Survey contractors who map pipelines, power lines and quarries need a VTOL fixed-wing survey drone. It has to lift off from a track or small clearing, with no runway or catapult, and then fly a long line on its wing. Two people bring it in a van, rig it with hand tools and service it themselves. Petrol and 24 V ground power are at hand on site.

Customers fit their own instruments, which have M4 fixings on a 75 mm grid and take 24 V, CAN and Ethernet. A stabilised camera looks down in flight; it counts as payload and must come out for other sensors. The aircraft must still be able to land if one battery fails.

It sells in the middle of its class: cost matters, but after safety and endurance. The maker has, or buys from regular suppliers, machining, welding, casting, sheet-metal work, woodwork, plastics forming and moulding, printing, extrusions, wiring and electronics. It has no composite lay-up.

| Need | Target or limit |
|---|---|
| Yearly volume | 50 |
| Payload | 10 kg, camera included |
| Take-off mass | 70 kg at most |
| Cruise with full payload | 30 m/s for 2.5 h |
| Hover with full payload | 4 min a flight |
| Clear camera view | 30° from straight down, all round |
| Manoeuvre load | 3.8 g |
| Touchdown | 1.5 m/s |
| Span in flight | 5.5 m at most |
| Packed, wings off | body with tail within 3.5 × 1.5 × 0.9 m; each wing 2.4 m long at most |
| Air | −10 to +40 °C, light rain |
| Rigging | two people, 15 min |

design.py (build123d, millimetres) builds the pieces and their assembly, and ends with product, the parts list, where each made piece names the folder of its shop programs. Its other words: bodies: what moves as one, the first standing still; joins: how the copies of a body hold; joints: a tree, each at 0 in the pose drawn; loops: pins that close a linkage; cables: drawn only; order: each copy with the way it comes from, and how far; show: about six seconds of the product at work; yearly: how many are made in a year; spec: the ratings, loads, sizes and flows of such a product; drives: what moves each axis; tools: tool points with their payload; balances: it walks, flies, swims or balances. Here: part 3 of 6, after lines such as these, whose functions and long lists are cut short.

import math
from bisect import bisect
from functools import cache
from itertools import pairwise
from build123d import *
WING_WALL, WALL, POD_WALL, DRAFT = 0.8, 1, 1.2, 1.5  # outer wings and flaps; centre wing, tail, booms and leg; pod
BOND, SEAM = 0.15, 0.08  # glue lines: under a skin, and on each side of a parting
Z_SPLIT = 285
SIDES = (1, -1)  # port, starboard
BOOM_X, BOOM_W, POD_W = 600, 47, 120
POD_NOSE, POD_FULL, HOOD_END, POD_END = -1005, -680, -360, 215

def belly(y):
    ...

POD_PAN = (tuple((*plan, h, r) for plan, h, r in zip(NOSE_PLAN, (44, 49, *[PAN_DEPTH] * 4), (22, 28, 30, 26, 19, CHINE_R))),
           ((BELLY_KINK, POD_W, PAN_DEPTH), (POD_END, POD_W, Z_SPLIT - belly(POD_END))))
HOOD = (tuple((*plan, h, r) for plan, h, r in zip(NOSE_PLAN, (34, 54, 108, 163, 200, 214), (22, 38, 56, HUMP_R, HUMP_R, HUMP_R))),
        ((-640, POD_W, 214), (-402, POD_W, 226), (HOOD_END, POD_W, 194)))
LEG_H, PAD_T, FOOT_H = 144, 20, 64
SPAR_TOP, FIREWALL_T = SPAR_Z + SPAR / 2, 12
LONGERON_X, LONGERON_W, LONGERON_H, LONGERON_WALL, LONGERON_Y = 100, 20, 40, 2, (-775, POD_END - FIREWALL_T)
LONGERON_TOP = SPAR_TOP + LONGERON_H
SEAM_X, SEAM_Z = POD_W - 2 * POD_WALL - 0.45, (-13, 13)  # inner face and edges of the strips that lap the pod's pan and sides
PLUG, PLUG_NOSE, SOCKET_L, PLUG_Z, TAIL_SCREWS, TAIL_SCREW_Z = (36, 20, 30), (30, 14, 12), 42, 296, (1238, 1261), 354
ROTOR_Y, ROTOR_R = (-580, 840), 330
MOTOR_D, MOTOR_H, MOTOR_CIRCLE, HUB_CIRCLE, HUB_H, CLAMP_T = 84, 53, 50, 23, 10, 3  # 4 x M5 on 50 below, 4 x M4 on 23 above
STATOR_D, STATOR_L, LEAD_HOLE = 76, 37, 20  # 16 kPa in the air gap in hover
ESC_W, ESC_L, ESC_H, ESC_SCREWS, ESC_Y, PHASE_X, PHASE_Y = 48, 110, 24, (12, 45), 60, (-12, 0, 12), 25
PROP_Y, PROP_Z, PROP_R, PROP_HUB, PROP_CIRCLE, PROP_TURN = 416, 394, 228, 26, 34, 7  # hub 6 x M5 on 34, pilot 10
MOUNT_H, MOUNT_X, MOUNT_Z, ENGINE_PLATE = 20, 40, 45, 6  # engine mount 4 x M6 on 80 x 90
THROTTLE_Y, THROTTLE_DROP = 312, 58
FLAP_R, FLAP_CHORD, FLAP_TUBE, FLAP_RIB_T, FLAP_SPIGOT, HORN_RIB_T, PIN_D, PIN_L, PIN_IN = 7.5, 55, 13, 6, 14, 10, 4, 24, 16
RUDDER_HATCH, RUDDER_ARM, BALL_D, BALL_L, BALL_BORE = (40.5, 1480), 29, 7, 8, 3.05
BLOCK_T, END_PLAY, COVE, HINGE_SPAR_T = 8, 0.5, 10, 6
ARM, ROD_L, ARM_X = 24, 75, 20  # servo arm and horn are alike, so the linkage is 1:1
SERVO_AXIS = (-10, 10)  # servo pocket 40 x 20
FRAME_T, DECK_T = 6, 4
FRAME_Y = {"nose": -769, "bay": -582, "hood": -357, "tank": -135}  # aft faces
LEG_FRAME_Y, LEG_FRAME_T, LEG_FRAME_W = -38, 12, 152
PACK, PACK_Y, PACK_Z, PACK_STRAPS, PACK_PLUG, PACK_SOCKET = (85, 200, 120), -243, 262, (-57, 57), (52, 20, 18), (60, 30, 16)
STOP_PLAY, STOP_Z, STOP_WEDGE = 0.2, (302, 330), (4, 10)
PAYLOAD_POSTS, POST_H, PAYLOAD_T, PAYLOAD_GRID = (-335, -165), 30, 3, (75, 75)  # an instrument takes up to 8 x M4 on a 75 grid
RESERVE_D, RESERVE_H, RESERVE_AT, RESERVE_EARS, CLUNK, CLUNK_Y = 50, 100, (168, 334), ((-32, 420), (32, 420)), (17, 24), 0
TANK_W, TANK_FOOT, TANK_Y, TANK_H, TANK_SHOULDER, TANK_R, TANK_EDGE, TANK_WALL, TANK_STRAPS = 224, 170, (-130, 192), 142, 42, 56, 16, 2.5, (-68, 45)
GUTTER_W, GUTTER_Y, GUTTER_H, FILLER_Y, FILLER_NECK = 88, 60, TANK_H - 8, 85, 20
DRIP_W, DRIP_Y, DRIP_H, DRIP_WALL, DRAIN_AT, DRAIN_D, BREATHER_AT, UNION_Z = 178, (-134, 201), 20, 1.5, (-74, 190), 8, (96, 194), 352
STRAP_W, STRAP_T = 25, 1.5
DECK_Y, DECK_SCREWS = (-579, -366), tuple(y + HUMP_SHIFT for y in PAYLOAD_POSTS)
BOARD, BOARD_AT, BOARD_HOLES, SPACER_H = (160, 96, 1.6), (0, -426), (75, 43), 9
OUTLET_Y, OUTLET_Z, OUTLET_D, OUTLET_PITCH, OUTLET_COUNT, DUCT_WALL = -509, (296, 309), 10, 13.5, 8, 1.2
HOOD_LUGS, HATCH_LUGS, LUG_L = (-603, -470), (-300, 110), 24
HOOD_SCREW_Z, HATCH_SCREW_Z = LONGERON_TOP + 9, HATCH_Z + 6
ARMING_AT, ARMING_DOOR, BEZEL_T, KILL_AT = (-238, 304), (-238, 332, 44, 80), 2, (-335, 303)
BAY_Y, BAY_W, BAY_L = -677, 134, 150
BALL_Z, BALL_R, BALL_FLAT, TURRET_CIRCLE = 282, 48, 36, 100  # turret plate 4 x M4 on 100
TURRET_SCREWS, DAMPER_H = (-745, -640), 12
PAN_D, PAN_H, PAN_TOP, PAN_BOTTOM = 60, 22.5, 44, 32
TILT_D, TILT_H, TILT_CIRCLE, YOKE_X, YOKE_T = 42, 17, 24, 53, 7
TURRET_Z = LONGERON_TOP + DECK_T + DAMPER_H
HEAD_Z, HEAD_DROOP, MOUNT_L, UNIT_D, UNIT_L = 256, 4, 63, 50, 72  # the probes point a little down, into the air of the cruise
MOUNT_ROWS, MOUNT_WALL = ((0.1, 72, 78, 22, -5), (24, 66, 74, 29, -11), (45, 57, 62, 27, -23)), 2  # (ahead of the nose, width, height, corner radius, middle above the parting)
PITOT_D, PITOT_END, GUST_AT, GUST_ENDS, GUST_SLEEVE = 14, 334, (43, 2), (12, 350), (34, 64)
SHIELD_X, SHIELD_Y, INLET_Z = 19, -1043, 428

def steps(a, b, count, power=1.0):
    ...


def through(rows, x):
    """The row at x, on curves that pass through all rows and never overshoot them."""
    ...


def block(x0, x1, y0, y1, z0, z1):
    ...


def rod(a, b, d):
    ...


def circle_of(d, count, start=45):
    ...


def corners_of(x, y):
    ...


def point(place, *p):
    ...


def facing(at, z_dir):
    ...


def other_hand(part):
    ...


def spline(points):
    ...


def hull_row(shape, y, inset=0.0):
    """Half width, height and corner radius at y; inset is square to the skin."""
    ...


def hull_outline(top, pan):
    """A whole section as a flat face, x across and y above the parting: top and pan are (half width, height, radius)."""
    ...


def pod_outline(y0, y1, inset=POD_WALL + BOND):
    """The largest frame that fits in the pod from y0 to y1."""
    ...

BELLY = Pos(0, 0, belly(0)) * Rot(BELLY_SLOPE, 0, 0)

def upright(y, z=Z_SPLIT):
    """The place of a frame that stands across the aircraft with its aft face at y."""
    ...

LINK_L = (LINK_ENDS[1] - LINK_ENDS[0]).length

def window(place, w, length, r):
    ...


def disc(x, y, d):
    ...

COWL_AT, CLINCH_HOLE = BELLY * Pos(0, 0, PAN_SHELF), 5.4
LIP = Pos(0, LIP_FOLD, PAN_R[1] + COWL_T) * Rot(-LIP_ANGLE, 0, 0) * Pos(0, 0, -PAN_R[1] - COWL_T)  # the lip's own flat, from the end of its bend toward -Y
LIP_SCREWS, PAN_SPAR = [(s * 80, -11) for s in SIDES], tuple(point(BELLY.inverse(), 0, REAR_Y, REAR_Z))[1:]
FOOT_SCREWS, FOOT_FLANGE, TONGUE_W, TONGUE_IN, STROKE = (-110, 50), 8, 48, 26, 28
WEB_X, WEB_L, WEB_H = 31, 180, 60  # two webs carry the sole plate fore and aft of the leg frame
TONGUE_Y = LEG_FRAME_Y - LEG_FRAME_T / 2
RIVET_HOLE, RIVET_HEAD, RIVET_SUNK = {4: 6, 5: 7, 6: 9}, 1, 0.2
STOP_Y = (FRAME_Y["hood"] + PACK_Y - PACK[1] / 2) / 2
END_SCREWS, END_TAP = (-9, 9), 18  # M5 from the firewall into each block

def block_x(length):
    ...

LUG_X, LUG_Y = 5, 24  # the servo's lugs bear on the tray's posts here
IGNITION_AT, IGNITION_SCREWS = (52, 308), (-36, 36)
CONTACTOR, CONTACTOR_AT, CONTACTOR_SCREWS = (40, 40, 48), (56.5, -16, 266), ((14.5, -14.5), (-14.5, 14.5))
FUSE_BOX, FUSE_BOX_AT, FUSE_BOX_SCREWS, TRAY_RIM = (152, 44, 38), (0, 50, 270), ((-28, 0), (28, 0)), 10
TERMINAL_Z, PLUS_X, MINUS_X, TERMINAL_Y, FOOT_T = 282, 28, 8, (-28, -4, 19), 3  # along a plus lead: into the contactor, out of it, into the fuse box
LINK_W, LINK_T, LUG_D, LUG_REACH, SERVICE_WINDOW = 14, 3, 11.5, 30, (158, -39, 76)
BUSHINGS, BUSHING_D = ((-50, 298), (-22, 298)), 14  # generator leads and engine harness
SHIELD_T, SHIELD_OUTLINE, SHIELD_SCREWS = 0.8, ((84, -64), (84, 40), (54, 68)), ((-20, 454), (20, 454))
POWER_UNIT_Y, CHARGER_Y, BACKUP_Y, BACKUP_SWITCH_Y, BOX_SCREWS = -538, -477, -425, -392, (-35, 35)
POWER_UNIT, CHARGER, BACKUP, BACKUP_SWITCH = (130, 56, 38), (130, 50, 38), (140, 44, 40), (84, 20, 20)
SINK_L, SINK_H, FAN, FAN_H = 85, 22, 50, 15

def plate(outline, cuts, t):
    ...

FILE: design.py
END_SCREW_AT = [(s * LONGERON_X, SPAR_TOP + LONGERON_H / 2 + z) for s in SIDES for z in END_SCREWS]


def make_firewall():
    """Screwed to the ends of both longerons; what passes it does so in a bushing or a union."""
    holes = [*((x, PROP_Z + z, 6.6) for x, z in corners_of(MOUNT_X, MOUNT_Z)), *((*at, 5.5) for at in END_SCREW_AT), *((*at, 2.5) for at in SHIELD_SCREWS),
             *((IGNITION_AT[0] + x, IGNITION_AT[1], 2.5) for x in IGNITION_SCREWS), *((*at, 2.5) for at in RESERVE_EARS), *((*at, BUSHING_D) for at in BUSHINGS), (0, UNION_Z, 8.5),
             *((x, point(BELLY * LIP, x, y, 0).Z, 2.5) for x, y in LIP_SCREWS)]
    return plate(pod_outline(POD_END - FIREWALL_T, POD_END), [disc(x, z - Z_SPLIT, d) for x, z, d in holes], FIREWALL_T)


SHIELD_AT = Plane((0, POD_END, PROP_Z), (-1, 0, 0), (0, 1, 0)).location  # Y up, Z aft


def make_heat_shield():
    holes = [*(disc(x, z, 21) for x, z in corners_of(MOUNT_X, MOUNT_Z)), *(disc(x, z - PROP_Z, 4) for x, z in SHIELD_SCREWS), disc(0, UNION_Z - PROP_Z, 18)]
    return plate(Face(Wire.make_polygon([(s * x, y) for s in SIDES for x, y in SHIELD_OUTLINE[::s]])), holes, SHIELD_T)


def make_leg_frame():
    """Carries the weight from the longerons down to the sole, through solid wood on both sides; y = 0 is the belly's outside.
    The lift leads pass in the middle, and the harness lies in the lower corners."""
    middle = belly(TONGUE_Y)
    top, floor, sole, side = SPAR_TOP - 0.3 - middle, POD_WALL + BOND, FRAME_T - LEG_H - BOND, SEAM_X - BOND
    tip = sole - FRAME_T - 2 * PAD_T - TONGUE_IN
    half = ((side, top), (side, 38), (95, 28), (90, floor), (LEG_FRAME_W / 2, floor), (LEG_FRAME_W / 2, -10), (66, -50), (54, sole),
            (TONGUE_W / 2, sole), (TONGUE_W / 2, tip + 2), (TONGUE_W / 2 - 2, tip))
    with BuildPart() as frame:
        with BuildSketch() as outline:
            Polygon(*((-s * x, y) for s in SIDES for x, y in half[::s]), align=None)
            fillet([v for v in outline.vertices() if abs(v.Y - half[2][1]) < 1e-6], 12)
            with Locations([(s * WEB_X, sole) for s in SIDES]):
                Rectangle(FRAME_T + 2 * BOND, 2 * WEB_H, mode=Mode.SUBTRACT)
            with Locations((0, TERMINAL_Z + LUG_D / 2 - middle)):
                SlotCenterToCenter(2 * PLUS_X + 4, 18, mode=Mode.SUBTRACT)
        extrude(amount=LEG_FRAME_T)
    return frame.part


def make_tank_floor():
    """With tank and drip tray lifted out, contactors and fuse box are reached, and come out, through its window."""
    y0, y1, (width, front, end) = FRAME_Y["tank"] + 0.3, POD_END - FIREWALL_T - 0.3, SERVICE_WINDOW
    return plate(window(Pos(0, (y0 + y1) / 2), 2 * LONGERON_X - LONGERON_W - 2 * BOND, y1 - y0, 2), [disc(*DRAIN_AT, 13), window(Pos(0, (front + end) / 2), width, end - front, 4)], DECK_T)


CONTACTORS = [Pos(s * CONTACTOR_AT[0], *CONTACTOR_AT[1:]) * Rot(0, 0, 90 - 90 * s) for s in SIDES]  # terminals inboard
POWER_SCREW_AT = [*(at * Pos(x, y) for at in CONTACTORS for x, y in CONTACTOR_SCREWS), *(Pos(FUSE_BOX_AT) * Pos(x, y) for x, y in FUSE_BOX_SCREWS)]


def make_power_tray():
    """Two open frames, glued to the pan, with a boss for each insert."""
    joint = CONTACTOR_AT[1] + CONTACTOR[1] / 2
    frames = ((2 * CONTACTOR_AT[0] + CONTACTOR[0], joint - CONTACTOR[1], joint, CONTACTOR_AT[2]), (2 * FUSE_BOX_SCREWS[1][0] + 16, joint - TRAY_RIM, FUSE_BOX_AT[1] + 12, FUSE_BOX_AT[2]))
    with BuildPart() as tray:
        for width, front, end, top in frames:
            with BuildSketch(Plane.XY.offset(top)):
                with Locations((0, (front + end) / 2)):
                    RectangleRounded(width, end - front, 5)
                    RectangleRounded(width - 2 * TRAY_RIM, end - front - 2 * TRAY_RIM, 3, mode=Mode.SUBTRACT)
            extrude(amount=-20)
        add(block(-80, 80, joint - TRAY_RIM, joint + 1, CONTACTOR_AT[2], TERMINAL_Z), mode=Mode.SUBTRACT)
        with Locations(POWER_SCREW_AT):
            Cylinder(5, 20, align=(Align.CENTER, Align.CENTER, Align.MAX))
            Hole(2.5, 7)
        split(bisect_by=Plane(BELLY).offset(POD_WALL + BOND), keep=Keep.TOP)
    return tray.part


def make_power_link():
    """Tinned copper, 42 mm2, from a contactor to the fuse box."""
    front, end = TERMINAL_Y[1:]
    return plate(window(Pos(0, (front + end) / 2), LINK_W, end - front + LINK_W, 3), [disc(0, y, 6.6) for y in (front, end)], LINK_T)


def drip_body(inset=0.0, past=0.0):
    with BuildPart() as body:
        with BuildSketch(Plane.XY.offset(DRIP_H + past)):
            with Locations((0, sum(DRIP_Y) / 2)):
                RectangleRounded(DRIP_W - 2 * inset, DRIP_Y[1] - DRIP_Y[0] - 2 * inset, 9 - inset)
        extrude(amount=inset - DRIP_H - past, taper=2)
        fillet(body.edges().group_by(Axis.Z)[0], 4 - inset)
    return body.part


def make_drip_tray():
    with BuildPart() as tray:
        add(drip_body())
        add(drip_body(DRIP_WALL), mode=Mode.SUBTRACT)
        with Locations(DRAIN_AT):
            Cylinder(DRAIN_D / 2, 4 * DRIP_WALL, mode=Mode.SUBTRACT)
    return tray.part


def make_pack_floor():
    """Runs on through the tank frame to carry the packs' sockets."""
    y0, y1 = FRAME_Y["hood"] - FRAME_T, PACK_Y + PACK[1] / 2 + PACK_PLUG[2] + 8
    return plate(window(Pos(0, (y0 + y1) / 2), 2 * PACK[0], y1 - y0, 3), [window(Pos(x, PACK_Y + y), 44, 56, 12) for x, y in corners_of(42, 52)], DECK_T)


def make_pack_stop():
    """Fills the gap between the hood frame and both packs. Its wedge pushes them home, and it does not go down before a pack that is not plugged in."""
    (low, high), inside, thick = STOP_Z, LONGERON_X - LONGERON_W / 2 - 0.4, 2 * (STOP_Y - FRAME_Y["hood"] - STOP_PLAY)
    half = ((PACK[0], low), (inside, low + 14), (inside, LONGERON_TOP), (LONGERON_X + 7, LONGERON_TOP), (LONGERON_X + 7, LONGERON_TOP + DECK_T), (77, LONGERON_TOP + DECK_T), (77, high))
    with BuildPart() as stop:
        with BuildSketch(Plane.XZ) as outline:
            Polygon(*((s * x, z) for s in SIDES for x, z in half[::s]), align=None)
            fillet([v for v in outline.vertices() if abs(v.Z - high) < 1e-6], 10)
        extrude(amount=thick / 2, both=True)
        with BuildSketch(Plane.YZ):
            Polygon((thick / 2 - STOP_WEDGE[0], low), (thick / 2, low), (thick / 2, low + STOP_WEDGE[1]), align=None)
        extrude(amount=LONGERON_X, both=True, mode=Mode.SUBTRACT)
        with BuildSketch(Plane.XZ.offset(thick / 2)):
            with Locations((0, (low + high) / 2 + 1.5)):
                with GridLocations(54, 0, 3, 1):
                    RectangleRounded(50, high - low - 9, 4)
        extrude(amount=3 - thick, mode=Mode.SUBTRACT)
        with Locations([(s * LONGERON_X, 0, LONGERON_TOP + DECK_T) for s in SIDES]):
            Hole(2.25)
    return stop.part


PAYLOAD_Y = sum(PAYLOAD_POSTS) / 2
PAYLOAD_HOLES = [(i * PAYLOAD_GRID[0], PAYLOAD_Y + j * PAYLOAD_GRID[1]) for i in (-1, 0, 1) for j in (-1, 0, 1) if i or j]


def make_payload_tray():
    length = PAYLOAD_POSTS[1] - PAYLOAD_POSTS[0]
    cuts = [*(disc(s * LONGERON_X, y, 4.5) for s in SIDES for y in PAYLOAD_POSTS), *(disc(x, y, 4) for x, y in PAYLOAD_HOLES),
            *(window(Pos(s * LONGERON_X + s * 8, PAYLOAD_Y), 40, length - 24, 8) for s in SIDES), *(window(Pos(x, PAYLOAD_Y + y), 54, 50, 10) for x, y in corners_of(38, 36))]
    return plate(window(Pos(0, PAYLOAD_Y), 2 * LONGERON_X + 14, length + 20, 6), cuts, PAYLOAD_T)


def make_avionics_deck():
    cuts = [*(disc(s * LONGERON_X, y, 4.5) for s in SIDES for y in DECK_SCREWS), *(disc(x, y, 3.4) for x in BOX_SCREWS for y in (POWER_UNIT_Y, CHARGER_Y, BACKUP_SWITCH_Y)),
            *(window(Pos(s * 104, HOOD_LUGS[1]), 22, LUG_L + 4, 2) for s in SIDES),
            *(window(Pos(s * (BACKUP[0] / 2 + 10), BACKUP_Y + 1), 20, 68, 3) for s in SIDES), window(Pos(0, DECK_Y[1]), 150, 20, 3)]
    return plate(window(Pos(0, sum(DECK_Y) / 2), 2 * LONGERON_X + LONGERON_W, DECK_Y[1] - DECK_Y[0], 4), cuts, DECK_T)


def make_outlet_duct():
    """Glued under the port longeron, it leads the air from both heat sinks to the holes in the hood; a wall keeps the two streams apart."""
    mouth, end, top, low = POWER_UNIT[0] / 2 + 0.7, POD_W - POD_WALL - 1.2, SPAR_TOP - BOND, LONGERON_TOP - POWER_UNIT[2] - SINK_H
    front, aft = POWER_UNIT_Y - POWER_UNIT[1] / 2, CHARGER_Y + CHARGER[1] / 2
    with BuildPart() as duct:
        with BuildSketch(Plane.XZ.offset(-front)):
            Polygon((mouth, low), (end, Z_SPLIT + 3), (end, top), (mouth, top), align=None)
        extrude(amount=front - aft)
        for y0, y1 in ((front + DUCT_WALL, OUTLET_Y - DUCT_WALL / 2), (OUTLET_Y + DUCT_WALL / 2, aft - DUCT_WALL)):
            with BuildSketch(Plane.XZ.offset(-y0)):
                Polygon((mouth, low + DUCT_WALL), (end, Z_SPLIT + 3 + DUCT_WALL), (end, top - DUCT_WALL), (mouth, top - DUCT_WALL), align=None)
            extrude(amount=y0 - y1, mode=Mode.SUBTRACT)
    return duct.part


@cache
def make_board_rail():
    with BuildPart() as rail:
        with BuildSketch():
            RectangleRounded(BOARD[0], 10, 3)
        extrude(amount=5)
        add(block(-60, 60, 3, 5, 0, SPACER_H))  # backs the board's edge when a plug is pushed in
        with Locations([(s * BOARD_HOLES[0], 0) for s in SIDES]):
            Cylinder(3.5, SPACER_H, align=(Align.CENTER, Align.CENTER, Align.MIN))
            Hole(1.15)
    return rail.part


def make_avionics_board():
    return plate(window(Pos(), *BOARD[:2], 0), [disc(x, y, 3.2) for x, y in corners_of(*BOARD_HOLES)], BOARD[2])


def make_autopilot_pad():
    return plate(window(Pos(), 44, 94, 4), [window(Pos(), 20, 60, 6)], 5)


def cover_lug(below, depth):
    """Takes a cover's screw in a brass insert; z = 0 is the cover's inside."""
    with BuildPart() as lug:
        add(block(-LUG_L / 2, LUG_L / 2, -below, 7, -depth, 0))
        chamfer(lug.edges().filter_by(Axis.X).group_by(Axis.Y)[-1].sort_by(Axis.Z)[-1], 3)
        Hole(2.5, 9)
    return lug.part


@cache
def make_hood_lug():
    return cover_lug(HOOD_SCREW_Z - LONGERON_TOP - 0.65, 22)


@cache
def make_hatch_lug():
    return cover_lug(30, 11)


def make_arming_bezel():
    _, z, w, h = ARMING_DOOR
    with BuildPart() as bezel:
        with BuildSketch():
            SlotOverall(h, w, rotation=90)
            with Locations((0, ARMING_AT[1] - z)):
                Circle(8.1, mode=Mode.SUBTRACT)
            with Locations((0, 10)):
                SlotOverall(46, w - 14, rotation=90, mode=Mode.SUBTRACT)
        extrude(amount=BEZEL_T)
    return bezel.part


BUNG_X, BUNG_Y, BUNG_D, FILLER_D = {"pickup": 0, "breather": 26, "gauge": -26}, 115, 12, 24

def tank_body(inset=0.0):
    """Stands between the longerons and widens above them; a gutter on top holds its fittings, and flutes clear the lugs of the hatch and the header tank."""
    half = ((TANK_FOOT / 2 - inset, inset), (TANK_FOOT / 2 - inset, TANK_SHOULDER + inset), (TANK_W / 2 - inset, TANK_SHOULDER + inset), (TANK_W / 2 - inset, TANK_H - inset))
    with BuildPart() as body:
        with BuildSketch(Plane.XZ.offset(-TANK_Y[0] - inset)) as section:
            Polygon(*((s * x, z) for s in SIDES for x, z in half[::s]), align=None)
            for (x, z), r in zip(half, (TANK_EDGE + 2 - inset, 5 + inset, TANK_EDGE + 2 - inset, TANK_R - inset)):
                fillet([v for v in section.vertices() if abs(abs(v.X) - x) + abs(v.Y - z) < 1e-6], r)
        extrude(amount=TANK_Y[0] - TANK_Y[1] + 2 * inset)
        fillet([edge for face in body.faces().filter_by(Plane.XZ) for edge in face.edges()], TANK_EDGE - inset)
        gutter = block(-GUTTER_W / 2 - inset, GUTTER_W / 2 + inset, GUTTER_Y - inset, TANK_Y[1] + 20, GUTTER_H - inset, TANK_H + 20)
        add(gutter.fillet(5 + inset, gutter.edges()), mode=Mode.SUBTRACT)
        fillet(body.edges(Select.NEW), 6 - inset)
        with BuildSketch():
            with Locations([(s * (TANK_W / 2 + 10), HATCH_LUGS[1]) for s in SIDES]):
                RectangleRounded(40 + 2 * inset, LUG_L + 8 + 2 * inset, 5 + inset)
            with Locations((0, RESERVE_AT[0] + 30)):
                SlotCenterToCenter(60, RESERVE_D + 6 + 2 * inset, rotation=90)
        extrude(amount=TANK_H, mode=Mode.SUBTRACT)
        fillet(body.edges(Select.NEW), 6 - inset)
    return body.part


TANK_HOLES = [(0, FILLER_Y, FILLER_D), *((x, BUNG_Y, BUNG_D) for x in BUNG_X.values())]


def make_tank():
    with BuildPart() as tank:
        add(tank_body())
        add(tank_body(TANK_WALL), mode=Mode.SUBTRACT)
        add([rod((x, y, GUTTER_H + 1), (x, y, GUTTER_H - 2 * TANK_WALL), d) for x, y, d in TANK_HOLES], mode=Mode.SUBTRACT)
    return tank.part


# ---------------------------------------------------------------- camera turret, its inside
TURRET_PLATE_T, BRIDGE_T, BALL_WALL, BALL_SCREWS = 3, 6, 2.5, ((-33, 14), (33, 14))
LENSES = ((-8, 28, 45.5), (17, 12, 44))  # y, diameter, reach
BRIDGE_Z = TURRET_Z - PAN_H - BALL_Z
BEARING_SEAT = 21.03  # a bonded 6801; the tilt motor locates the ball along its axis


def make_turret_deck():
    cuts = [disc(0, 0, PAN_D + 6), *(disc(x, y, 4.5) for x, y in circle_of(TURRET_CIRCLE, 4)), *(disc(s * LONGERON_X, y - BAY_Y, 4.5) for s in SIDES for y in TURRET_SCREWS),
            *(window(Pos(s * 70, -14), 30, 112, 10) for s in SIDES), window(Pos(0, -63), 84, 16, 7)]
    return plate(window(Pos(0, -13), 2 * LONGERON_X + LONGERON_W - 4, 142, 8), cuts, DECK_T)


def make_turret_plate():
    cuts = [disc(0, 0, 13), *(disc(x, y, 4.5) for x, y in circle_of(TURRET_CIRCLE, 4)), *(disc(x, y, 3.4) for x, y in circle_of(PAN_TOP, 4)), disc(26, 0, 8)]
    return plate(disc(0, 0, TURRET_CIRCLE + 14), cuts, TURRET_PLATE_T)


def make_yoke():
    outside = YOKE_X + YOKE_T
    with BuildPart() as yoke:
        with BuildSketch(Plane.YZ):
            Circle(22)
            Rectangle(44, BRIDGE_Z, align=(Align.CENTER, Align.MIN))
        extrude(amount=outside, both=True)
        with BuildSketch(Plane.XZ):
            with Locations((0, BRIDGE_Z - BRIDGE_T)):
                RectangleRounded(2 * YOKE_X, 120, 10, align=(Align.CENTER, Align.MAX))
        extrude(amount=30, both=True, mode=Mode.SUBTRACT)
        with Locations([(x, y, BRIDGE_Z) for x, y in circle_of(PAN_BOTTOM, 4)]):
            Hole(1.7, BRIDGE_T + 1)
        with Locations((0, 0, BRIDGE_Z)):
            Hole(3.6, BRIDGE_T + 1)
        add([rod((YOKE_X - 1, y, z), (outside + 1, y, z), d) for y, z, d in ((0, 0, 8), *((*p, 3.4) for p in circle_of(TILT_CIRCLE, 3, 90)))], mode=Mode.SUBTRACT)
        add(rod((-outside - 1, 0, 0), (1 - YOKE_X, 0, 0), BEARING_SEAT), mode=Mode.SUBTRACT)
        add(block(YOKE_X - 2, outside + 1, -6, 6, 35, 40), mode=Mode.SUBTRACT)  # for the flat cable
    return yoke.part


def ball_half(s):
    with BuildPart() as room:
        Sphere(BALL_R - BALL_WALL, rotation=(0, 90, 0))
        add(block(-s, s * (BALL_FLAT - 3), -60, 60, -60, 60), mode=Mode.INTERSECT)
        add([rod((-s * 2, y, z), (s * 50, y, z), 9) for y, z in BALL_SCREWS], mode=Mode.SUBTRACT)
        add([block(s * 20.1, s * 40, j * 16, j * 20, -16, 16) for j in SIDES], mode=Mode.SUBTRACT)  # the camera's cradle
        if s < 0:
            add(rod((-26, 0, 0), (-40, 0, 0), 19), mode=Mode.SUBTRACT)
    with BuildPart() as half:
        Sphere(BALL_R, rotation=(0, 90, 0))
        add(block(0, s * BALL_FLAT, -60, 60, -60, 60), mode=Mode.INTERSECT)
        add(room.part, mode=Mode.SUBTRACT)
        add([rod((0, y, -30), (0, y, -60), d + 0.6) for y, d, _ in LENSES], mode=Mode.SUBTRACT)
        for y, z in BALL_SCREWS:
            add([rod((-1, y, z), (12, y, z), 2.3)] if s > 0 else [rod((1, y, z), (-5, y, z), 3.3), rod((-4, y, z), (-50, y, z), 6.2)], mode=Mode.SUBTRACT)
        holes = [(0, 0, 8), *((*p, 3.4) for p in circle_of(TILT_CIRCLE, 3, 90))] if s > 0 else [(0, 0, 12.1)]
        add([rod((s * 22, y, z), (s * 40, y, z), d) for y, z, d in holes], mode=Mode.SUBTRACT)
    return half.part


def make_driven_ball_half():
    return ball_half(1)


def make_idle_ball_half():
    return ball_half(-1)


def turned(profile):
    """A round piece from its (radius, z) outline."""
    with BuildPart() as part:
        with BuildSketch(Plane.XZ):
            with BuildLine():
                Polyline(*profile, close=True)
            make_face()
        revolve(axis=Axis.Z)
    return part.part


TRUNNION = ((3, 0), (5.5, 0), (6.005, 0.5), (6.005, 33), (7.5, 33), (7.5, 34.5), (7, 35), (3, 35))  # 12 k6 for the 6801
HOLDER = ((3, 0), (9.45, 0), (9.95, 0.5), (9.95, 10), (19, 10), (19, 38), (11, 60), (10, 66), (PITOT_D / 2 + 0.05, 66), (PITOT_D / 2 + 0.05, 26), (3, 26))


def make_trunnion():
    return turned(TRUNNION)


# ---------------------------------------------------------------- probe head
UNIT_SCREWS, UNIT_LEAD, MOUNT_TOP = ((-14, 3), (14, 3)), (0, 12), 309
HEAD = Pos(0, POD_NOSE, HEAD_Z) * Rot(90 + HEAD_DROOP, 0, 0)  # Z along the probes, Y up


def make_probe_holder():
    return turned(HOLDER)


def make_probe_mount():
    """Plugs the nose, and runs out round into the air data unit; origin in the middle of the nose's opening."""
    head = Pos(0, -POD_NOSE, -Z_SPLIT) * HEAD
    gust, (sleeve, _), seat = head * Pos(GUST_AT), GUST_SLEEVE, GUST_ENDS[0]
    nose = lambda y, inset: upright(y, 0) * hull_outline(hull_row(HOOD, POD_NOSE, inset), hull_row(POD_PAN, POD_NOSE, inset))

    def body(inset, end):
        rows = [(upright(-y, z), w, h, r) for y, w, h, r, z in MOUNT_ROWS] + [(head * Pos(0, 0, end), UNIT_D + 2, UNIT_D + 2, UNIT_D / 2)]
        return Solid.make_loft([window(at, w - 2 * inset, h - 2 * inset, r - inset).outer_wire() for at, w, h, r in rows])
    with BuildPart() as mount:
        add(body(0, MOUNT_L))
        add([rod((s * SHIELD_X, SHIELD_Y - POD_NOSE, -14), (s * SHIELD_X, SHIELD_Y - POD_NOSE, MOUNT_TOP - Z_SPLIT), 22) for s in SIDES])
        add(gust * rod((0, 0, 2), (0, 0, seat + 10), sleeve + 4))
        add(body(MOUNT_WALL + 1.5, MOUNT_L - 4).cut(gust * rod((0, 0, seat - 2), (0, 0, MOUNT_L + 1), sleeve + 4)), mode=Mode.SUBTRACT)
        add(Solid.extrude(nose(-2, POD_WALL + 0.25) - nose(-2, POD_WALL + 0.25 + MOUNT_WALL + 2), (0, 12, 0)))
        add([gust * rod((0, 0, seat), (0, 0, MOUNT_L + 1), sleeve + 2 * BOND), gust * block(-24, 6, -5, 5, 4, seat + 1)], mode=Mode.SUBTRACT)
        add([head * rod((x, y, MOUNT_L - 5), (x, y, MOUNT_L + 1), d) for x, y, d in ((*UNIT_LEAD, 9), *((*p, 4.5) for p in UNIT_SCREWS))], mode=Mode.SUBTRACT)
        with Locations([(s * SHIELD_X, SHIELD_Y - POD_NOSE, MOUNT_TOP - Z_SPLIT) for s in SIDES]):
            Hole(4.15, 36)
    return mount.part


# ---------------------------------------------------------------- bought parts, drawn to their outside sizes
def stack(*rounds, bore=0.0, holes=()):
    """Cylinders (d, z0, z1) on one axis; holes are (x, y, d, z0, z1)."""
    with BuildPart() as part:
        add([rod((0, 0, z0), (0, 0, z1), d) for d, z0, z1 in rounds])
        if bore:
            Cylinder(bore / 2, 400, mode=Mode.SUBTRACT)
        if holes:
            add([rod((x, y, z0), (x, y, z1), d) for x, y, d, z0, z1 in holes], mode=Mode.SUBTRACT)
    return part.part


def case(w, length, h, holes=(), r=3):
    """A box on z = 0; holes are (x, y, d, z0, z1)."""
    with BuildPart() as part:
        with BuildSketch():
            RectangleRounded(w, length, r)
        extrude(amount=h)
        if holes:
            add([rod((x, y, z0), (x, y, z1), d) for x, y, d, z0, z1 in holes], mode=Mode.SUBTRACT)
    return part.part


def tapped(holes):
    pitch = {3: 0.5, 4: 0.7, 5: 0.8, 6: 1}
    return [{"male": False, "d": d, "pitch": pitch[d], "from": [x, y, z0], "to": [x, y, z1]} for x, y, d, z0, z1 in holes]


def with_socket(body, across_flats, top, depth):
    with BuildPart() as part:
        add(body)
        with BuildSketch(Plane.XY.offset(top)):
            RegularPolygon(across_flats / 2, 6, major_radius=False)
        extrude(amount=-depth, mode=Mode.SUBTRACT)
    return part.part


@cache
def make_cap_screw(d, length):
    head, key = {4: (7, 3), 5: (8.5, 4), 6: (10, 5)}[d]
    return with_socket(stack((d, -length, 0), (head, 0, d)), key, d, d / 2)


@cache
def make_button_screw(d, length):
    head, key = {3: (5.7, 2), 4: (7.6, 2.5), 6: (10.5, 4)}[d]
    high = 0.55 * d
    return with_socket(turned(((0, -length), (d / 2, -length), (d / 2, 0), (head / 2, 0), (head / 2, 0.15 * high), (0.42 * head, 0.55 * high), (0.23 * head, high), (0, high))), key, high, high / 2)


@cache
def make_countersunk_screw(d, length):
    return with_socket(turned(((0, -length), (d / 2, -length), (d / 2, -0.62 * d), (1.12 * d, 0), (0, 0))), 0.6 * d, 0, 0.4 * d)


@cache
def make_tapping_screw(d, length):
    head, high = {2.2: (4.2, 1.8), 2.9: (5.5, 2.4), 3.5: (6.6, 2.9)}[d]
    with BuildPart() as screw:
        add(turned(((0, -length), (0.1 * d, -length), (d / 2, 0.8 * d - length), (d / 2, 0), (head / 2, 0), (head / 2, 0.58 * high), (0.33 * head, high), (0, high))))
        with Locations((0, 0, high)):
            for turn in (0, 90):
                Box(0.5 * head, 0.13 * head, high, rotation=(0, 0, turn), mode=Mode.SUBTRACT)
    return screw.part


@cache
def make_nut(d, across_flats, high):
    with BuildPart() as nut:
        with BuildSketch():
            RegularPolygon(across_flats / 2, 6, major_radius=False)
            Circle(d / 2, mode=Mode.SUBTRACT)
        extrude(amount=high)
    return nut.part


@cache
def make_shoulder_screw(length):
    return with_socket(stack((3, -length, 0), (4, 0, 6.2), (7, 6.2, 9)), 2, 9, 1.5)


def ring(bore, d, high):
    return stack((d, 0, high), bore=bore)


def rivet_nut(d):
    r, length = RIVET_HOLE[d] / 2, 2 * d + 2
    return turned(((d / 2, 0), (r + RIVET_HEAD / 2, 0), (r, -RIVET_HEAD / 2), (r, -length), (d / 2, -length)))


def insert(d, length):
    return stack((d + 1, -length, 0), bore=d)


def strap(w, below, above, r_top=0.1, r_bottom=0.1):
    """A closed band round something w wide, in XZ."""
    with BuildPart() as band:
        with BuildSketch(Plane.XZ):
            for grow, mode in ((STRAP_T, Mode.ADD), (0, Mode.SUBTRACT)):
                face = Face.make_rect(w + 2 * grow, above + below + 2 * grow).moved(Pos(0, (above - below) / 2))
                face = face.fillet_2d(r_top + grow + 0.01, face.vertices().sort_by(Axis.Y)[2:])
                add(face.fillet_2d(r_bottom + grow + 0.01, [v for v in face.vertices() if v.Y < 0.01 - below - grow]), mode=mode)
        extrude(amount=STRAP_W / 2, both=True)
    return band.part


STATOR_HOLES = [(x, y, 5, 0, 8) for x, y in circle_of(MOTOR_CIRCLE, 4)]
BELL_HOLES = [(x, y, 4, MOTOR_H, MOTOR_H - 9.5) for x, y in circle_of(HUB_CIRCLE, 4)]
STATOR_FOOT, STATOR_TOP = 8.5, MOTOR_H - 10
MOTOR_BEARINGS = (2, STATOR_TOP - 8)


def make_lift_stator():
    with BuildPart() as stator:
        add(stack((64, 0, 8), (32, 8, STATOR_TOP), (50, STATOR_FOOT, STATOR_FOOT + STATOR_L),
                  holes=[*STATOR_HOLES, (0, 0, 14, 3, STATOR_TOP), (0, 0, 36, STATOR_TOP, MOTOR_H), *((0, 0, 26, z, z + 8) for z in MOTOR_BEARINGS)]))
        with Locations((0, 0, STATOR_FOOT + STATOR_L / 2)):
            with PolarLocations(STATOR_D / 2 - 7, 24):
                Box(14, 5, STATOR_L)  # wound teeth
    return stator.part


def make_lift_bell():
    with BuildPart() as bell:
        add(turned(((0, 2.5), (4.98, 2.5), (4.98, STATOR_TOP + 0.5), (17, STATOR_TOP + 0.5), (17, MOTOR_H - 6), (STATOR_D / 2 + 0.6, MOTOR_H - 6), (STATOR_D / 2 + 0.6, 8), (MOTOR_D / 2, 8),
                    (MOTOR_D / 2, MOTOR_H - 7), (MOTOR_D / 2 - 4, MOTOR_H - 3), (19, MOTOR_H - 3), (17, MOTOR_H), (4.98, MOTOR_H), (4.98, MOTOR_H + HUB_H - 2), (0, MOTOR_H + HUB_H - 2))))
        with Locations((0, 0, MOTOR_H - 3)):
            with PolarLocations(28, 6):
                Hole(7, 4)
        add([rod((x, y, z0), (x, y, z1), d) for x, y, d, z0, z1 in BELL_HOLES], mode=Mode.SUBTRACT)
    return bell.part


# Blades: (radius, chord, thickness, pitch angle)
LIFT_BLADE = ((12, 20, 9, 0), (50, 20, 7, 18), (110, 35, 5, 21), (180, 42, 4, 15), (250, 36, 3, 10), (300, 24, 2, 8), (ROTOR_R, 9, 1, 7))
PUSHER_BLADE = ((16, 30, 22, 0), (50, 30, 13, 30), (100, 38, 8, 32), (150, 34, 5, 22), (200, 22, 3, 17), (PROP_R, 7, 1.5, 15))


def two_blades(rows, hub_d, hub_h, holes, thrust=1):
    """Turned anticlockwise about Z, they pull along Z (thrust 1) or push against it (-1)."""
    def section(r):
        chord, thick, pitch = through(rows, r)
        at = Pos(r, 0, hub_h / 2) * Rot(thrust * pitch, 0, 0)
        nose, tail = point(at, 0, 0.45 * chord, 0), point(at, 0, -0.55 * chord, 0)
        return Wire([Edge.make_three_point_arc(nose, point(at, 0, 0, 0.6 * thrust * thick), tail), Edge.make_three_point_arc(tail, point(at, 0, 0, -0.4 * thrust * thick), nose)])
    blade = Solid.make_loft([section(r) for r in steps(rows[0][0], rows[-1][0], 20)])
    with BuildPart() as rotor:
        Cylinder(hub_d / 2, hub_h, align=(Align.CENTER, Align.CENTER, Align.MIN))
        add([blade, Rot(0, 0, 180) * blade])
        add([block(-45, 45, -45, 45, hub_h, hub_h + 9), block(-45, 45, -45, 45, -9, 0)], mode=Mode.SUBTRACT)
        with Locations([(x, y, hub_h) for x, y, _ in holes[1:]]):
            Hole(holes[1][2] / 2)
        Hole(holes[0][2] / 2)
    return rotor.part


HUB_HOLES = [(0, 0, 10.05), *((x, y, 4.3) for x, y in circle_of(HUB_CIRCLE, 4))]
PROP_HOLES = [(0, 0, 10.05), *((x, y, 5.3) for x, y in circle_of(PROP_CIRCLE, 6, 0))]
CRANK_HOLES = [(x, y, 5, 0, -12) for x, y in circle_of(PROP_CIRCLE, 6, 0)]


@cache
def make_left_rotor():
    return two_blades(LIFT_BLADE, 38, HUB_H, HUB_HOLES)


def make_right_rotor():
    return other_hand(make_left_rotor())


def make_propeller():
    return two_blades(PUSHER_BLADE, 50, PROP_HUB, PROP_HOLES, -1)


def make_rotor_clamp():
    return plate(disc(0, 0, 36), [disc(x, y, 4.3) for x, y, _ in HUB_HOLES[1:]], CLAMP_T)


def make_propeller_clamp():
    return plate(disc(0, 0, 50), [disc(0, 0, 10), *(disc(x, y, 5.3) for x, y, _ in PROP_HOLES[1:])], DECK_T)


# The engine's parts share one origin, the middle of the propeller flange
FLANGE_Y = PROP_Y - PROP_HUB / 2
ENGINE_BACK, CYLINDERS, THROTTLE_Z = POD_END + MOUNT_H - FLANGE_Y, (-82, -100), THROTTLE_Y - FLANGE_Y
MOUNT_HOLES = [(0, 0, 6, 0, 8), (0, 0, 6, MOUNT_H, MOUNT_H - 8)]


def make_crankcase():
    with BuildPart() as engine:
        add(case(2 * MOUNT_X + 20, 2 * MOUNT_Z + 20, ENGINE_PLATE, [(x, y, 6.6, -1, 7) for x, y in corners_of(MOUNT_X, MOUNT_Z)], 10).moved(Pos(0, 0, ENGINE_BACK)))
        add(stack((90, ENGINE_BACK + 1, ENGINE_BACK + 30), (76, ENGINE_BACK + 30, -48), (44, -48, -13)))  # starter-generator, case, nose
        for s, z in zip(SIDES, CYLINDERS):
            add(rod((0, 0, z), (s * 128, 0, z), 52))
            add([block(s * x, s * (x + 2.5), -34, 34, z - 34, z + 34) for x in range(52, 122, 8)])  # cooling fins
            add(rod((s * 128, 0, z), (s * 152, -6, z), 17))  # plug cap
            add(block(s * 62, s * 92, 20, 38, z - 12, z + 12))  # exhaust port
        add(rod((0, 30, THROTTLE_Z), (0, THROTTLE_DROP + 18, THROTTLE_Z), 34))  # carburettor with its pump
        add(block(-10, 10, THROTTLE_DROP - 10, THROTTLE_DROP + 10, THROTTLE_Z, THROTTLE_Z + 20))
        add([rod((0, 40, THROTTLE_Z), (0, 90, THROTTLE_Z), 22), rod((0, THROTTLE_DROP, THROTTLE_Z - 15), (0, THROTTLE_DROP, THROTTLE_Z + 21), 4.05),
             rod((0, 0, -130), (0, 0, 0), 20.05)], mode=Mode.SUBTRACT)
    return engine.part


def make_crankshaft():
    return stack((20, -129.8, -12), (50, -12.5, 0), (10, 0, 20), holes=CRANK_HOLES)


def muffler(s):
    z = CYLINDERS[s < 0]
    with BuildPart() as can:
        add(rod((s * 80, 56, z - 40), (s * 80, 56, -42), 40))
        add(block(s * 62, s * 92, 38, 48, z - 12, z + 12))
        add(block(s * 50, s * 110, 30, 38, -150, 0), mode=Mode.SUBTRACT)
        add(rod((s * 80, 60, -43), (s * 80, 64, -14), 16))
        add(rod((s * 80, 60, -50), (s * 80, 64.2, -12), 13), mode=Mode.SUBTRACT)
    return can.part


def make_throttle_valve():
    with BuildPart() as valve:
        add(rod((0, 0, -14.8), (0, 0, 26), 4))
        add(Rot(0, 0, 10) * rod((0, -0.5, 0), (0, 0.5, 0), 21))
    return valve.part


def make_throttle_servo():
    return case(16, 32, 28, [(0, 0, 4.05, -1, 6.2)], 2)


def make_servo_case():
    with BuildPart() as servo:
        add(case(20, 40, 38, [(0, SERVO_AXIS[0], 8.05, 30, 39)], 2).moved(Pos(0, 0, -24)))
        add(block(-7, 7, -27.5, 27.5, LUG_X, LUG_X + 2.5).cut(rod((0, SERVO_AXIS[0], 0), (0, SERVO_AXIS[0], 9), 9)))
        with Locations([(0, s * LUG_Y, LUG_X + 3) for s in SIDES]):
            Hole(1.6, 4)
    return servo.part


ARM_HOLES = [(0, ARM, 3, ARM_X, ARM_X - 4)]


def make_servo_arm():
    with BuildPart() as arm:
        with BuildSketch(Plane.XY.offset(ARM_X - 4)):
            Circle(6)
            SlotCenterPoint((0, ARM / 2), (0, ARM), 8)
            with Locations((0, ARM)):
                Circle(1.5, mode=Mode.SUBTRACT)
        extrude(amount=4)
        add(rod((0, 0, 7.7), (0, 0, ARM_X - 3), 8))
    return arm.part


def make_pushrod():
    with BuildPart() as link:
        add(rod((0, 3, 3), (0, ROD_L - 3, 3), 3))
        for y, toward in ((0, 1), (ROD_L, -1)):
            add([rod((0, y, 0), (0, y, 6), 9), rod((0, y + toward * 3, 3), (0, y + toward * 18, 3), 5.5)])
            add(rod((0, y, -1), (0, y, 7), 4.05), mode=Mode.SUBTRACT)
    return link.part


def make_link_ball():
    with BuildPart() as ball:
        Sphere(BALL_D / 2)
        Cylinder(2.2, BALL_L)
        Cylinder(BALL_BORE / 2, 2 * BALL_L, mode=Mode.SUBTRACT)
    return ball.part


def make_ball_link():
    """Along Y, from the middle of one ball to that of the other."""
    with BuildPart() as link:
        add(rod((0, 10, 0), (0, LINK_L - 10, 0), 3))
        for y, toward in ((0, 1), (LINK_L, -1)):
            add([rod((0, y, -1.6), (0, y, 1.6), 10.5), block(-2, 2, y, y + toward * 10, -1.5, 1.5), rod((0, y + toward * 9, 0), (0, y + toward * 20, 0), 5.5)])
            with Locations((0, y, 0)):
                Sphere(BALL_D / 2 + 0.03, mode=Mode.SUBTRACT)
    return link.part


def blister(length, w, h):
    """A teardrop aerial on z = 0 with its stud above."""
    rows = ((-0.5, 0.25, 0.15), (-0.38, 0.85, 0.8), (-0.15, 1, 1), (0.2, 0.7, 0.65), (0.5, 0.2, 0.12))
    arch = lambda y, a, b: [Vector(a * w / 2 * math.cos(t), y * length, -b * h * math.sin(t)) for t in steps(0, math.pi, 6)]
    with BuildPart() as aerial:
        add(Solid.make_loft([Wire([spline(p := arch(*r)), Edge.make_line(p[-1], p[0])]) for r in rows]))
        add(rod((0, 0, -1), (0, 0, 5), 6.3))
    return aerial.part


def whip(length):
    return turned(((0, 8), (3, 8), (3, 0), (9, 0), (9, -12), (7, -16), (4.5, 3 - length), (2.5, -length), (0, -length)))


def puck(d, h, lead):
    with BuildPart() as part:
        add(turned(((0, 0), (d / 2, 0), (d / 2, 4 - h), (d / 2 - 4, -h), (d / 4, -h), (d / 4, 1 - h), (0, 1 - h))))
        add(rod((0, lead, -1), (0, lead, 4), 6.3))
    return part.part


def stub(d, h, stud_d, stud_l):
    """A round-topped fitting on z = 0, its stud below."""
    return turned(((0, -stud_l), (stud_d / 2, -stud_l), (stud_d / 2, 0), (d / 2, 0), (d / 2, h - 0.25 * min(d, h)), (d / 2 - 0.1 * d, h - 0.08 * min(d, h)), (0.22 * d, h), (0, h)))


def probe(d, length):
    return turned(((1, length), (0.2 * d, length), (0.4 * d, length - 0.3 * d), (d / 2, length - d), (d / 2, 0), (1, 0)))


def flanged_case(w, length, h, screws):
    with BuildPart() as part:
        add([case(w, length, h), case(2 * screws[1] + 10, 16, 3, [(x, 0, 4, -1, 4) for x in screws])])
    return part.part


ESC_HOLES = [(x, y, 3, 0, 7) for x, y in corners_of(*ESC_SCREWS)]
DAMPER_HOLES = [(0, 0, 4, 0, 5.5), (0, 0, 4, DAMPER_H, DAMPER_H - 5.8)]
BOX_HOLES = [(x, 0, 3, 0, 8) for x in BOX_SCREWS]
UNIT_HOLES = [(x, y, 4, 0, 9) for x, y in UNIT_SCREWS]
PAN_STATOR_HOLES, PAN_ROTOR_HOLES = [(x, y, 3, PAN_H, PAN_H - 7) for x, y in circle_of(PAN_TOP, 4)], [(x, y, 3, 0, 6) for x, y in circle_of(PAN_BOTTOM, 4)]
TILT_STATOR_HOLES, TILT_ROTOR_HOLES = ([(x, y, 3, z0, z1) for x, y in circle_of(TILT_CIRCLE, 3, 90)] for z0, z1 in ((TILT_H, TILT_H - 6.5), (0, 6.5)))


def terminal_holes(at, places):
    top = TERMINAL_Z - at[2]
    return [(x - at[0], y - at[1], 6, top, top - 10) for x, y in places]


CONTACTOR_HOLES = terminal_holes(CONTACTOR_AT, [(PLUS_X, y) for y in TERMINAL_Y[:2]])
FUSE_BOX_HOLES = terminal_holes(FUSE_BOX_AT, [(s * x, TERMINAL_Y[2]) for s in SIDES for x in (PLUS_X, MINUS_X)])


def switchgear(size, screws, terminals, *shelf):
    """A box with two sunk screw holes, and a shelf of M6 terminals at its side."""
    with BuildPart() as unit:
        add([case(*size), *shelf])
        with Locations([(x, y, size[2]) for x, y in screws]):
            CounterBoreHole(2.25, 4.5, size[2] - FOOT_T)
        add([rod((x, y, z0), (x, y, z1), d) for x, y, d, z0, z1 in terminals], mode=Mode.SUBTRACT)
    return unit.part


def make_contactor():
    (x, _, _, top, _), (w, length, _) = CONTACTOR_HOLES[0], CONTACTOR
    return switchgear(CONTACTOR, CONTACTOR_SCREWS, CONTACTOR_HOLES, block(x - 8.5, 1 - w / 2, -length / 2, length / 2, 0, top), block(x - 8.5, 1 - w / 2, -1, 1, 0, top + 12))


def make_fuse_box():
    (_, y, _, top, _), face = FUSE_BOX_HOLES[0], 1 - FUSE_BOX[1] / 2
    barriers = [block(x - 1, x + 1, y - 9, face, 0, top + 14) for x in (s * (PLUS_X + MINUS_X) / 2 for s in SIDES)]
    return switchgear(FUSE_BOX, FUSE_BOX_SCREWS, FUSE_BOX_HOLES, block(-PLUS_X - 9, PLUS_X + 9, y - 9, face, 0, top), *barriers)


def make_cable_lug():
    """Its barrel points forward."""
    with BuildPart() as lug:
        add([case(15, 20, LINK_T).moved(Pos(0, -2.5)), rod((0, -11, LUG_D / 2 + 0.1), (0, -LUG_REACH, LUG_D / 2 + 0.1), LUG_D)])
        Hole(3.2)
    return lug.part


def cooled_unit(size):
    """On its back lies a covered heat sink, open toward +X, into which its own fan blows."""
    end, base = size[0] / 2, size[2]
    middle, top = end - SINK_L + FAN / 2, base + SINK_H
    with BuildPart() as unit:
        add([case(*size, BOX_HOLES), block(end - SINK_L, end, -FAN / 2, FAN / 2, base, top), case(FAN, FAN, FAN_H).moved(Pos(middle, 0, top))])
        add([block(end - SINK_L + 1.5, end + 1, y - 2, y + 2, base + 3.5, top - 1.5) for y in steps(-21.6, 21.6, 8)], mode=Mode.SUBTRACT)
        add(rod((middle, 0, top - 2), (middle, 0, top + FAN_H), FAN - 4), mode=Mode.SUBTRACT)
        with Locations((middle, 0, top + FAN_H / 2)):
            Cylinder(10, FAN_H)
            with PolarLocations(15.5, 7):
                Box(13, 11, 1, rotation=(40, 0, 0))
        with Locations((middle, 0, top + FAN_H - 1)):
            for turn in (45, -45):
                Box(FAN, 3, 2, rotation=(0, 0, turn))
    return unit.part


def make_motor_controller():
    with BuildPart() as controller:
        add(case(ESC_W, ESC_L, ESC_H, ESC_HOLES))
        add([rod((x, ESC_L / 2 - 8, ESC_H + 4), (x, PHASE_Y, ESC_H + 4), 10) for x in PHASE_X])  # sockets for the motor's 8 mm plugs
    return controller.part


def make_plug():
    """Its tapered nose stands out toward -Z."""
    with BuildPart() as plug:
        add(case(*PLUG, r=4))
        with BuildSketch():
            RectangleRounded(*PLUG_NOSE[:2], 3)
        extrude(amount=-PLUG_NOSE[2])
        chamfer(plug.edges().group_by(Axis.Z)[0], 2)
    return plug.part


def make_socket():
    """Placed like the plug that it takes; Y is up."""
    with BuildPart() as socket:
        add(case(*PLUG[:2], SOCKET_L - 1, r=4).moved(Pos(0, 0, -SOCKET_L - 1.5)))
        add(block(-PLUG[0] / 2 + 4, PLUG[0] / 2 - 4, 0, SPAR_TOP - PLUG_Z, -SOCKET_L - 1.5, 13 - SOCKET_L))
        with BuildSketch():
            RectangleRounded(PLUG_NOSE[0] + 0.4, PLUG_NOSE[1] + 0.4, 3)
        extrude(amount=-PLUG_NOSE[2] - 0.5, mode=Mode.SUBTRACT)
    return socket.part


def make_camera():
    with BuildPart() as camera:
        add(case(40, 44, 52).moved(Pos(0, 1, -27)))
        for y, d, reach in LENSES:
            add(rod((0, y, -26), (0, y, -reach), d))
            add(rod((0, y, 1.5 - reach), (0, y, -50), d - 4), mode=Mode.SUBTRACT)
    return camera.part


def make_pan_stator():
    return stack((PAN_D, 10.5, PAN_H), bore=20.05, holes=PAN_STATOR_HOLES)


def make_pan_rotor():
    return stack((PAN_D - 4, 0, 10), (20, 10, PAN_H - 1), bore=13, holes=PAN_ROTOR_HOLES)


def make_tilt_stator():
    return stack((TILT_D, 8.5, TILT_H), bore=12.05, holes=TILT_STATOR_HOLES)


def make_tilt_rotor():
    return stack((TILT_D - 3, 0, 8), (12, 8, TILT_H - 1), bore=7, holes=TILT_ROTOR_HOLES)


def make_slip_ring():
    return stack((12.4, -18, 0), (22, 0, 2), (10, 2, 5), holes=[(0, 0, 7.05, -19, -10)])


def make_air_data_unit():
    with BuildPart() as unit:
        add(stack((UNIT_D, 0, UNIT_L), holes=[*UNIT_HOLES, (0, 0, 20, UNIT_L - 10.2, UNIT_L)]))
        for end, r in ((0, 4), (-1, 8)):
            fillet(unit.edges().filter_by(GeomType.CIRCLE).filter_by(lambda e: e.radius > UNIT_D / 2 - 0.1).sort_by(Axis.Z)[end], r)
    return unit.part


def make_gust_probe():
    """Its transducers lie in the sleeve at its root."""
    (d, sleeve), length = GUST_SLEEVE, GUST_ENDS[1] - GUST_ENDS[0]
    return turned(((0, 0), (d / 2, 0), (d / 2, sleeve), (12, sleeve + 10), (12, 122), (9, 130), (9, length - 30), (11, length - 24), (11, length - 11), (9, length - 4), (4, length), (0, length)))


def make_shield():
    """A stack of plates round an air temperature sensor."""
    return stack((8, -10, 0), (14, 0, 36), *((22, z, z + 6) for z in (0, 8, 16, 24, 32)), (17, 36, 42))


def make_landing_camera():
    return stack((22, -20, 0), (14, 0, 5), holes=[(0, 0, 10, 4, 6)])


def make_rangefinder():
    with BuildPart() as ranger:
        add([case(34, 44, 24), rod((0, 0, -POD_WALL), (0, 0, 1), 19.7)])
    return ranger.part


def bung(d, head, high, wall=TANK_WALL):
    """Squeezed in a hole; its lip springs out behind the wall."""
    r, behind = d / 2, -wall - 0.5
    return turned(((0, -0.5), (r - 3, -0.5), (r - 3, -8), (r - 1, -8), (r + 0.9, behind - 0.5), (r + 0.9, behind), (r + 0.45, behind), (r + 0.45, 0), (head / 2, 0), (head / 2, 0.7 * high), (0.4 * head, high), (0, high)))


def make_filler_seal():
    with BuildPart() as seal:
        add(bung(FILLER_D, 32, 2))
        Cylinder(FILLER_D / 2 - 3, 20, mode=Mode.SUBTRACT)
    return seal.part


PLUG_UP = PACK_SOCKET[1] / 2 + 7


def make_lift_pack():
    with BuildPart() as pack:
        add(case(*PACK))
        add(block(-PACK_PLUG[0] / 2, PACK_PLUG[0] / 2, PACK[1] / 2 - 1, PACK[1] / 2 + PACK_PLUG[2] - 8, PLUG_UP - PACK_PLUG[1] / 2, PLUG_UP + PACK_PLUG[1] / 2))
    return pack.part


def make_pack_socket():
    """The pack's end lies at y = 0; its plug stops on the socket's floor."""
    with BuildPart() as socket:
        add(block(-PACK_SOCKET[0] / 2, PACK_SOCKET[0] / 2, 2, PACK_SOCKET[2], 0, PLUG_UP + PACK_SOCKET[1] / 2))
        add(block(-PACK_PLUG[0] / 2 - 0.2, PACK_PLUG[0] / 2 + 0.2, -1, PACK_PLUG[2] - 8, PLUG_UP - PACK_PLUG[1] / 2 - 0.2, PLUG_UP + PACK_PLUG[1] / 2 + 0.2), mode=Mode.SUBTRACT)
    return socket.part


def elbow_bung(reach):
    """Bung with a hose elbow, and a tube that reaches so far into the tank."""
    with BuildPart() as fitting:
        add([bung(BUNG_D, 18, 2), stack((4.6, -reach, 2), (9, 1, 10)), rod((0, 2, 6), (0, 14, 6), 5)])
        add([rod((0, 0, -reach - 1), (0, 0, 8.5), 3.4), rod((0, 0, 6), (0, 15, 6), 3)], mode=Mode.SUBTRACT)
    return fitting.part


RESERVE_IN, RESERVE_OUT = (0, RESERVE_AT[0] - 8, RESERVE_AT[1] + RESERVE_H + 8), (0, POD_END - FIREWALL_T - 4, RESERVE_EARS[0][1] - 16)  # the ends of its barbs


def make_header_tank():
    """Fed at its top, it is drawn from its middle, where no air reaches."""
    (y, bottom), wall, (x, z) = RESERVE_AT, POD_END - FIREWALL_T, RESERVE_EARS[1]
    with BuildPart() as tank:
        add(rod((0, y, bottom), (0, y, bottom + RESERVE_H), RESERVE_D))
        fillet(tank.edges().filter_by(GeomType.CIRCLE), 6)
        add([block(-10, 10, y, wall, z - 8, z + 8), block(-x - 6, x + 6, wall - 3, wall, z - 8, z + 8)])
        add([rod(RESERVE_IN, Vector(RESERVE_IN) - (0, 0, 9), 5), rod(RESERVE_OUT, Vector(RESERVE_OUT) + (0, 0, 9), 5)])
        add([rod((x, wall - 4, z), (x, wall, z), 4) for x, z in RESERVE_EARS], mode=Mode.SUBTRACT)
    return tank.part


def make_fuel_gauge():
    with BuildPart() as gauge:
        add([bung(BUNG_D, 18, 2), stack((4.6, 8 - GUTTER_H, 2), (16, 1, 9))])
    return gauge.part


def make_drain():
    """Snaps into the drip tray and ends below the belly."""
    length = SPAR_TOP + DECK_T + DRIP_WALL - belly(DRAIN_AT[1]) + 4
    return turned(((2.5, 1), (5.5, 1), (5.5, 0), (4.2, 0), (4.2, -DRIP_WALL - 0.3), (4.45, -DRIP_WALL - 0.3), (3.8, -DRIP_WALL - 3), (3.8, -length), (2.5, -length)))


def fuel_elbow(stem):
    """The halves of the firewall's union: one has the threaded stem, the other is screwed on to it. Z points away from the wall."""
    with BuildPart() as elbow:
        add(stack((14, 0, 7), (8, -FIREWALL_T - 6, 0)) if stem else stack((14, 0, 14), holes=[(0, 0, 8, 0, 7.5)]))
        add(rod((0, 0, 4 if stem else 10.5), (0, 16, 4 if stem else 10.5), 5))
    return elbow.part


def make_standoff(high, stud):
    with BuildPart() as post:
        with BuildSketch():
            RegularPolygon(4, 6, major_radius=False)
        extrude(amount=high)
        add(rod((0, 0, 0), (0, 0, -stud), 4))
        with Locations((0, 0, high)):
            Hole(2, 10)
    return post.part


def make_clinch_nut():
    return stack((CLINCH_HOLE, -0.75, 0), (7.9, 0, 2), bore=4)


# ---------------------------------------------------------------- where every copy sits
OVER = Rot(180, 0, 0)
UP, DOWN, AFT, FORE, PORT, STARBOARD = (0, 0, 1), (0, 0, -1), (0, 1, 0), (0, -1, 0), (1, 0, 0), (-1, 0, 0)


def each(places, *offsets):
    return [place * offset for place in places for offset in offsets]


def spots(points, z=0, turn=Rot()):
    return [Pos(p[0], p[1], z) * turn for p in points]


def flap_places(hinge, length, horn_x):
    """The places of one control surface's pieces."""
    return {
        "flap": [hinge], "skin": [hinge, hinge * Rot(0, 180, 0)], "spar": [hinge * Pos(0, -COVE, 0) * Rot(90, 0, 0)],
        "tube": [hinge * facing((FLAP_RIB_T + BOND - length / 2, 0, 0), PORT)],
        "rib": [hinge * Pos(s * length / 2, 0, 0) * Rot(0, -90 * s, 0) for s in SIDES],
        "pin": [hinge * facing((s * (length / 2 - PIN_IN), 0, 0), (s, 0, 0)) for s in SIDES],
        "block": [hinge * Pos(s * block_x(length), 0, 0) for s in SIDES],
        "horn": [hinge * Pos(horn_x, 0, 0)],
    }


def servo_places(frame, tray):
    """The servo's shaft lies along the frame's X, and its arm stands out toward -Z."""
    servo = tray * Pos(0, 0, SERVO_AXIS[1]) * Rot(0, 90, 0)
    return {"tray": [tray], "servo": [servo], "servo screw": [servo * Pos(0, s * LUG_Y, LUG_X + 2.5) for s in SIDES],
            "arm": [frame * Pos(point(frame.inverse() * tray, 0, *SERVO_AXIS)) * Rot(0, 90, 0) * Rot(0, 0, -90)]}
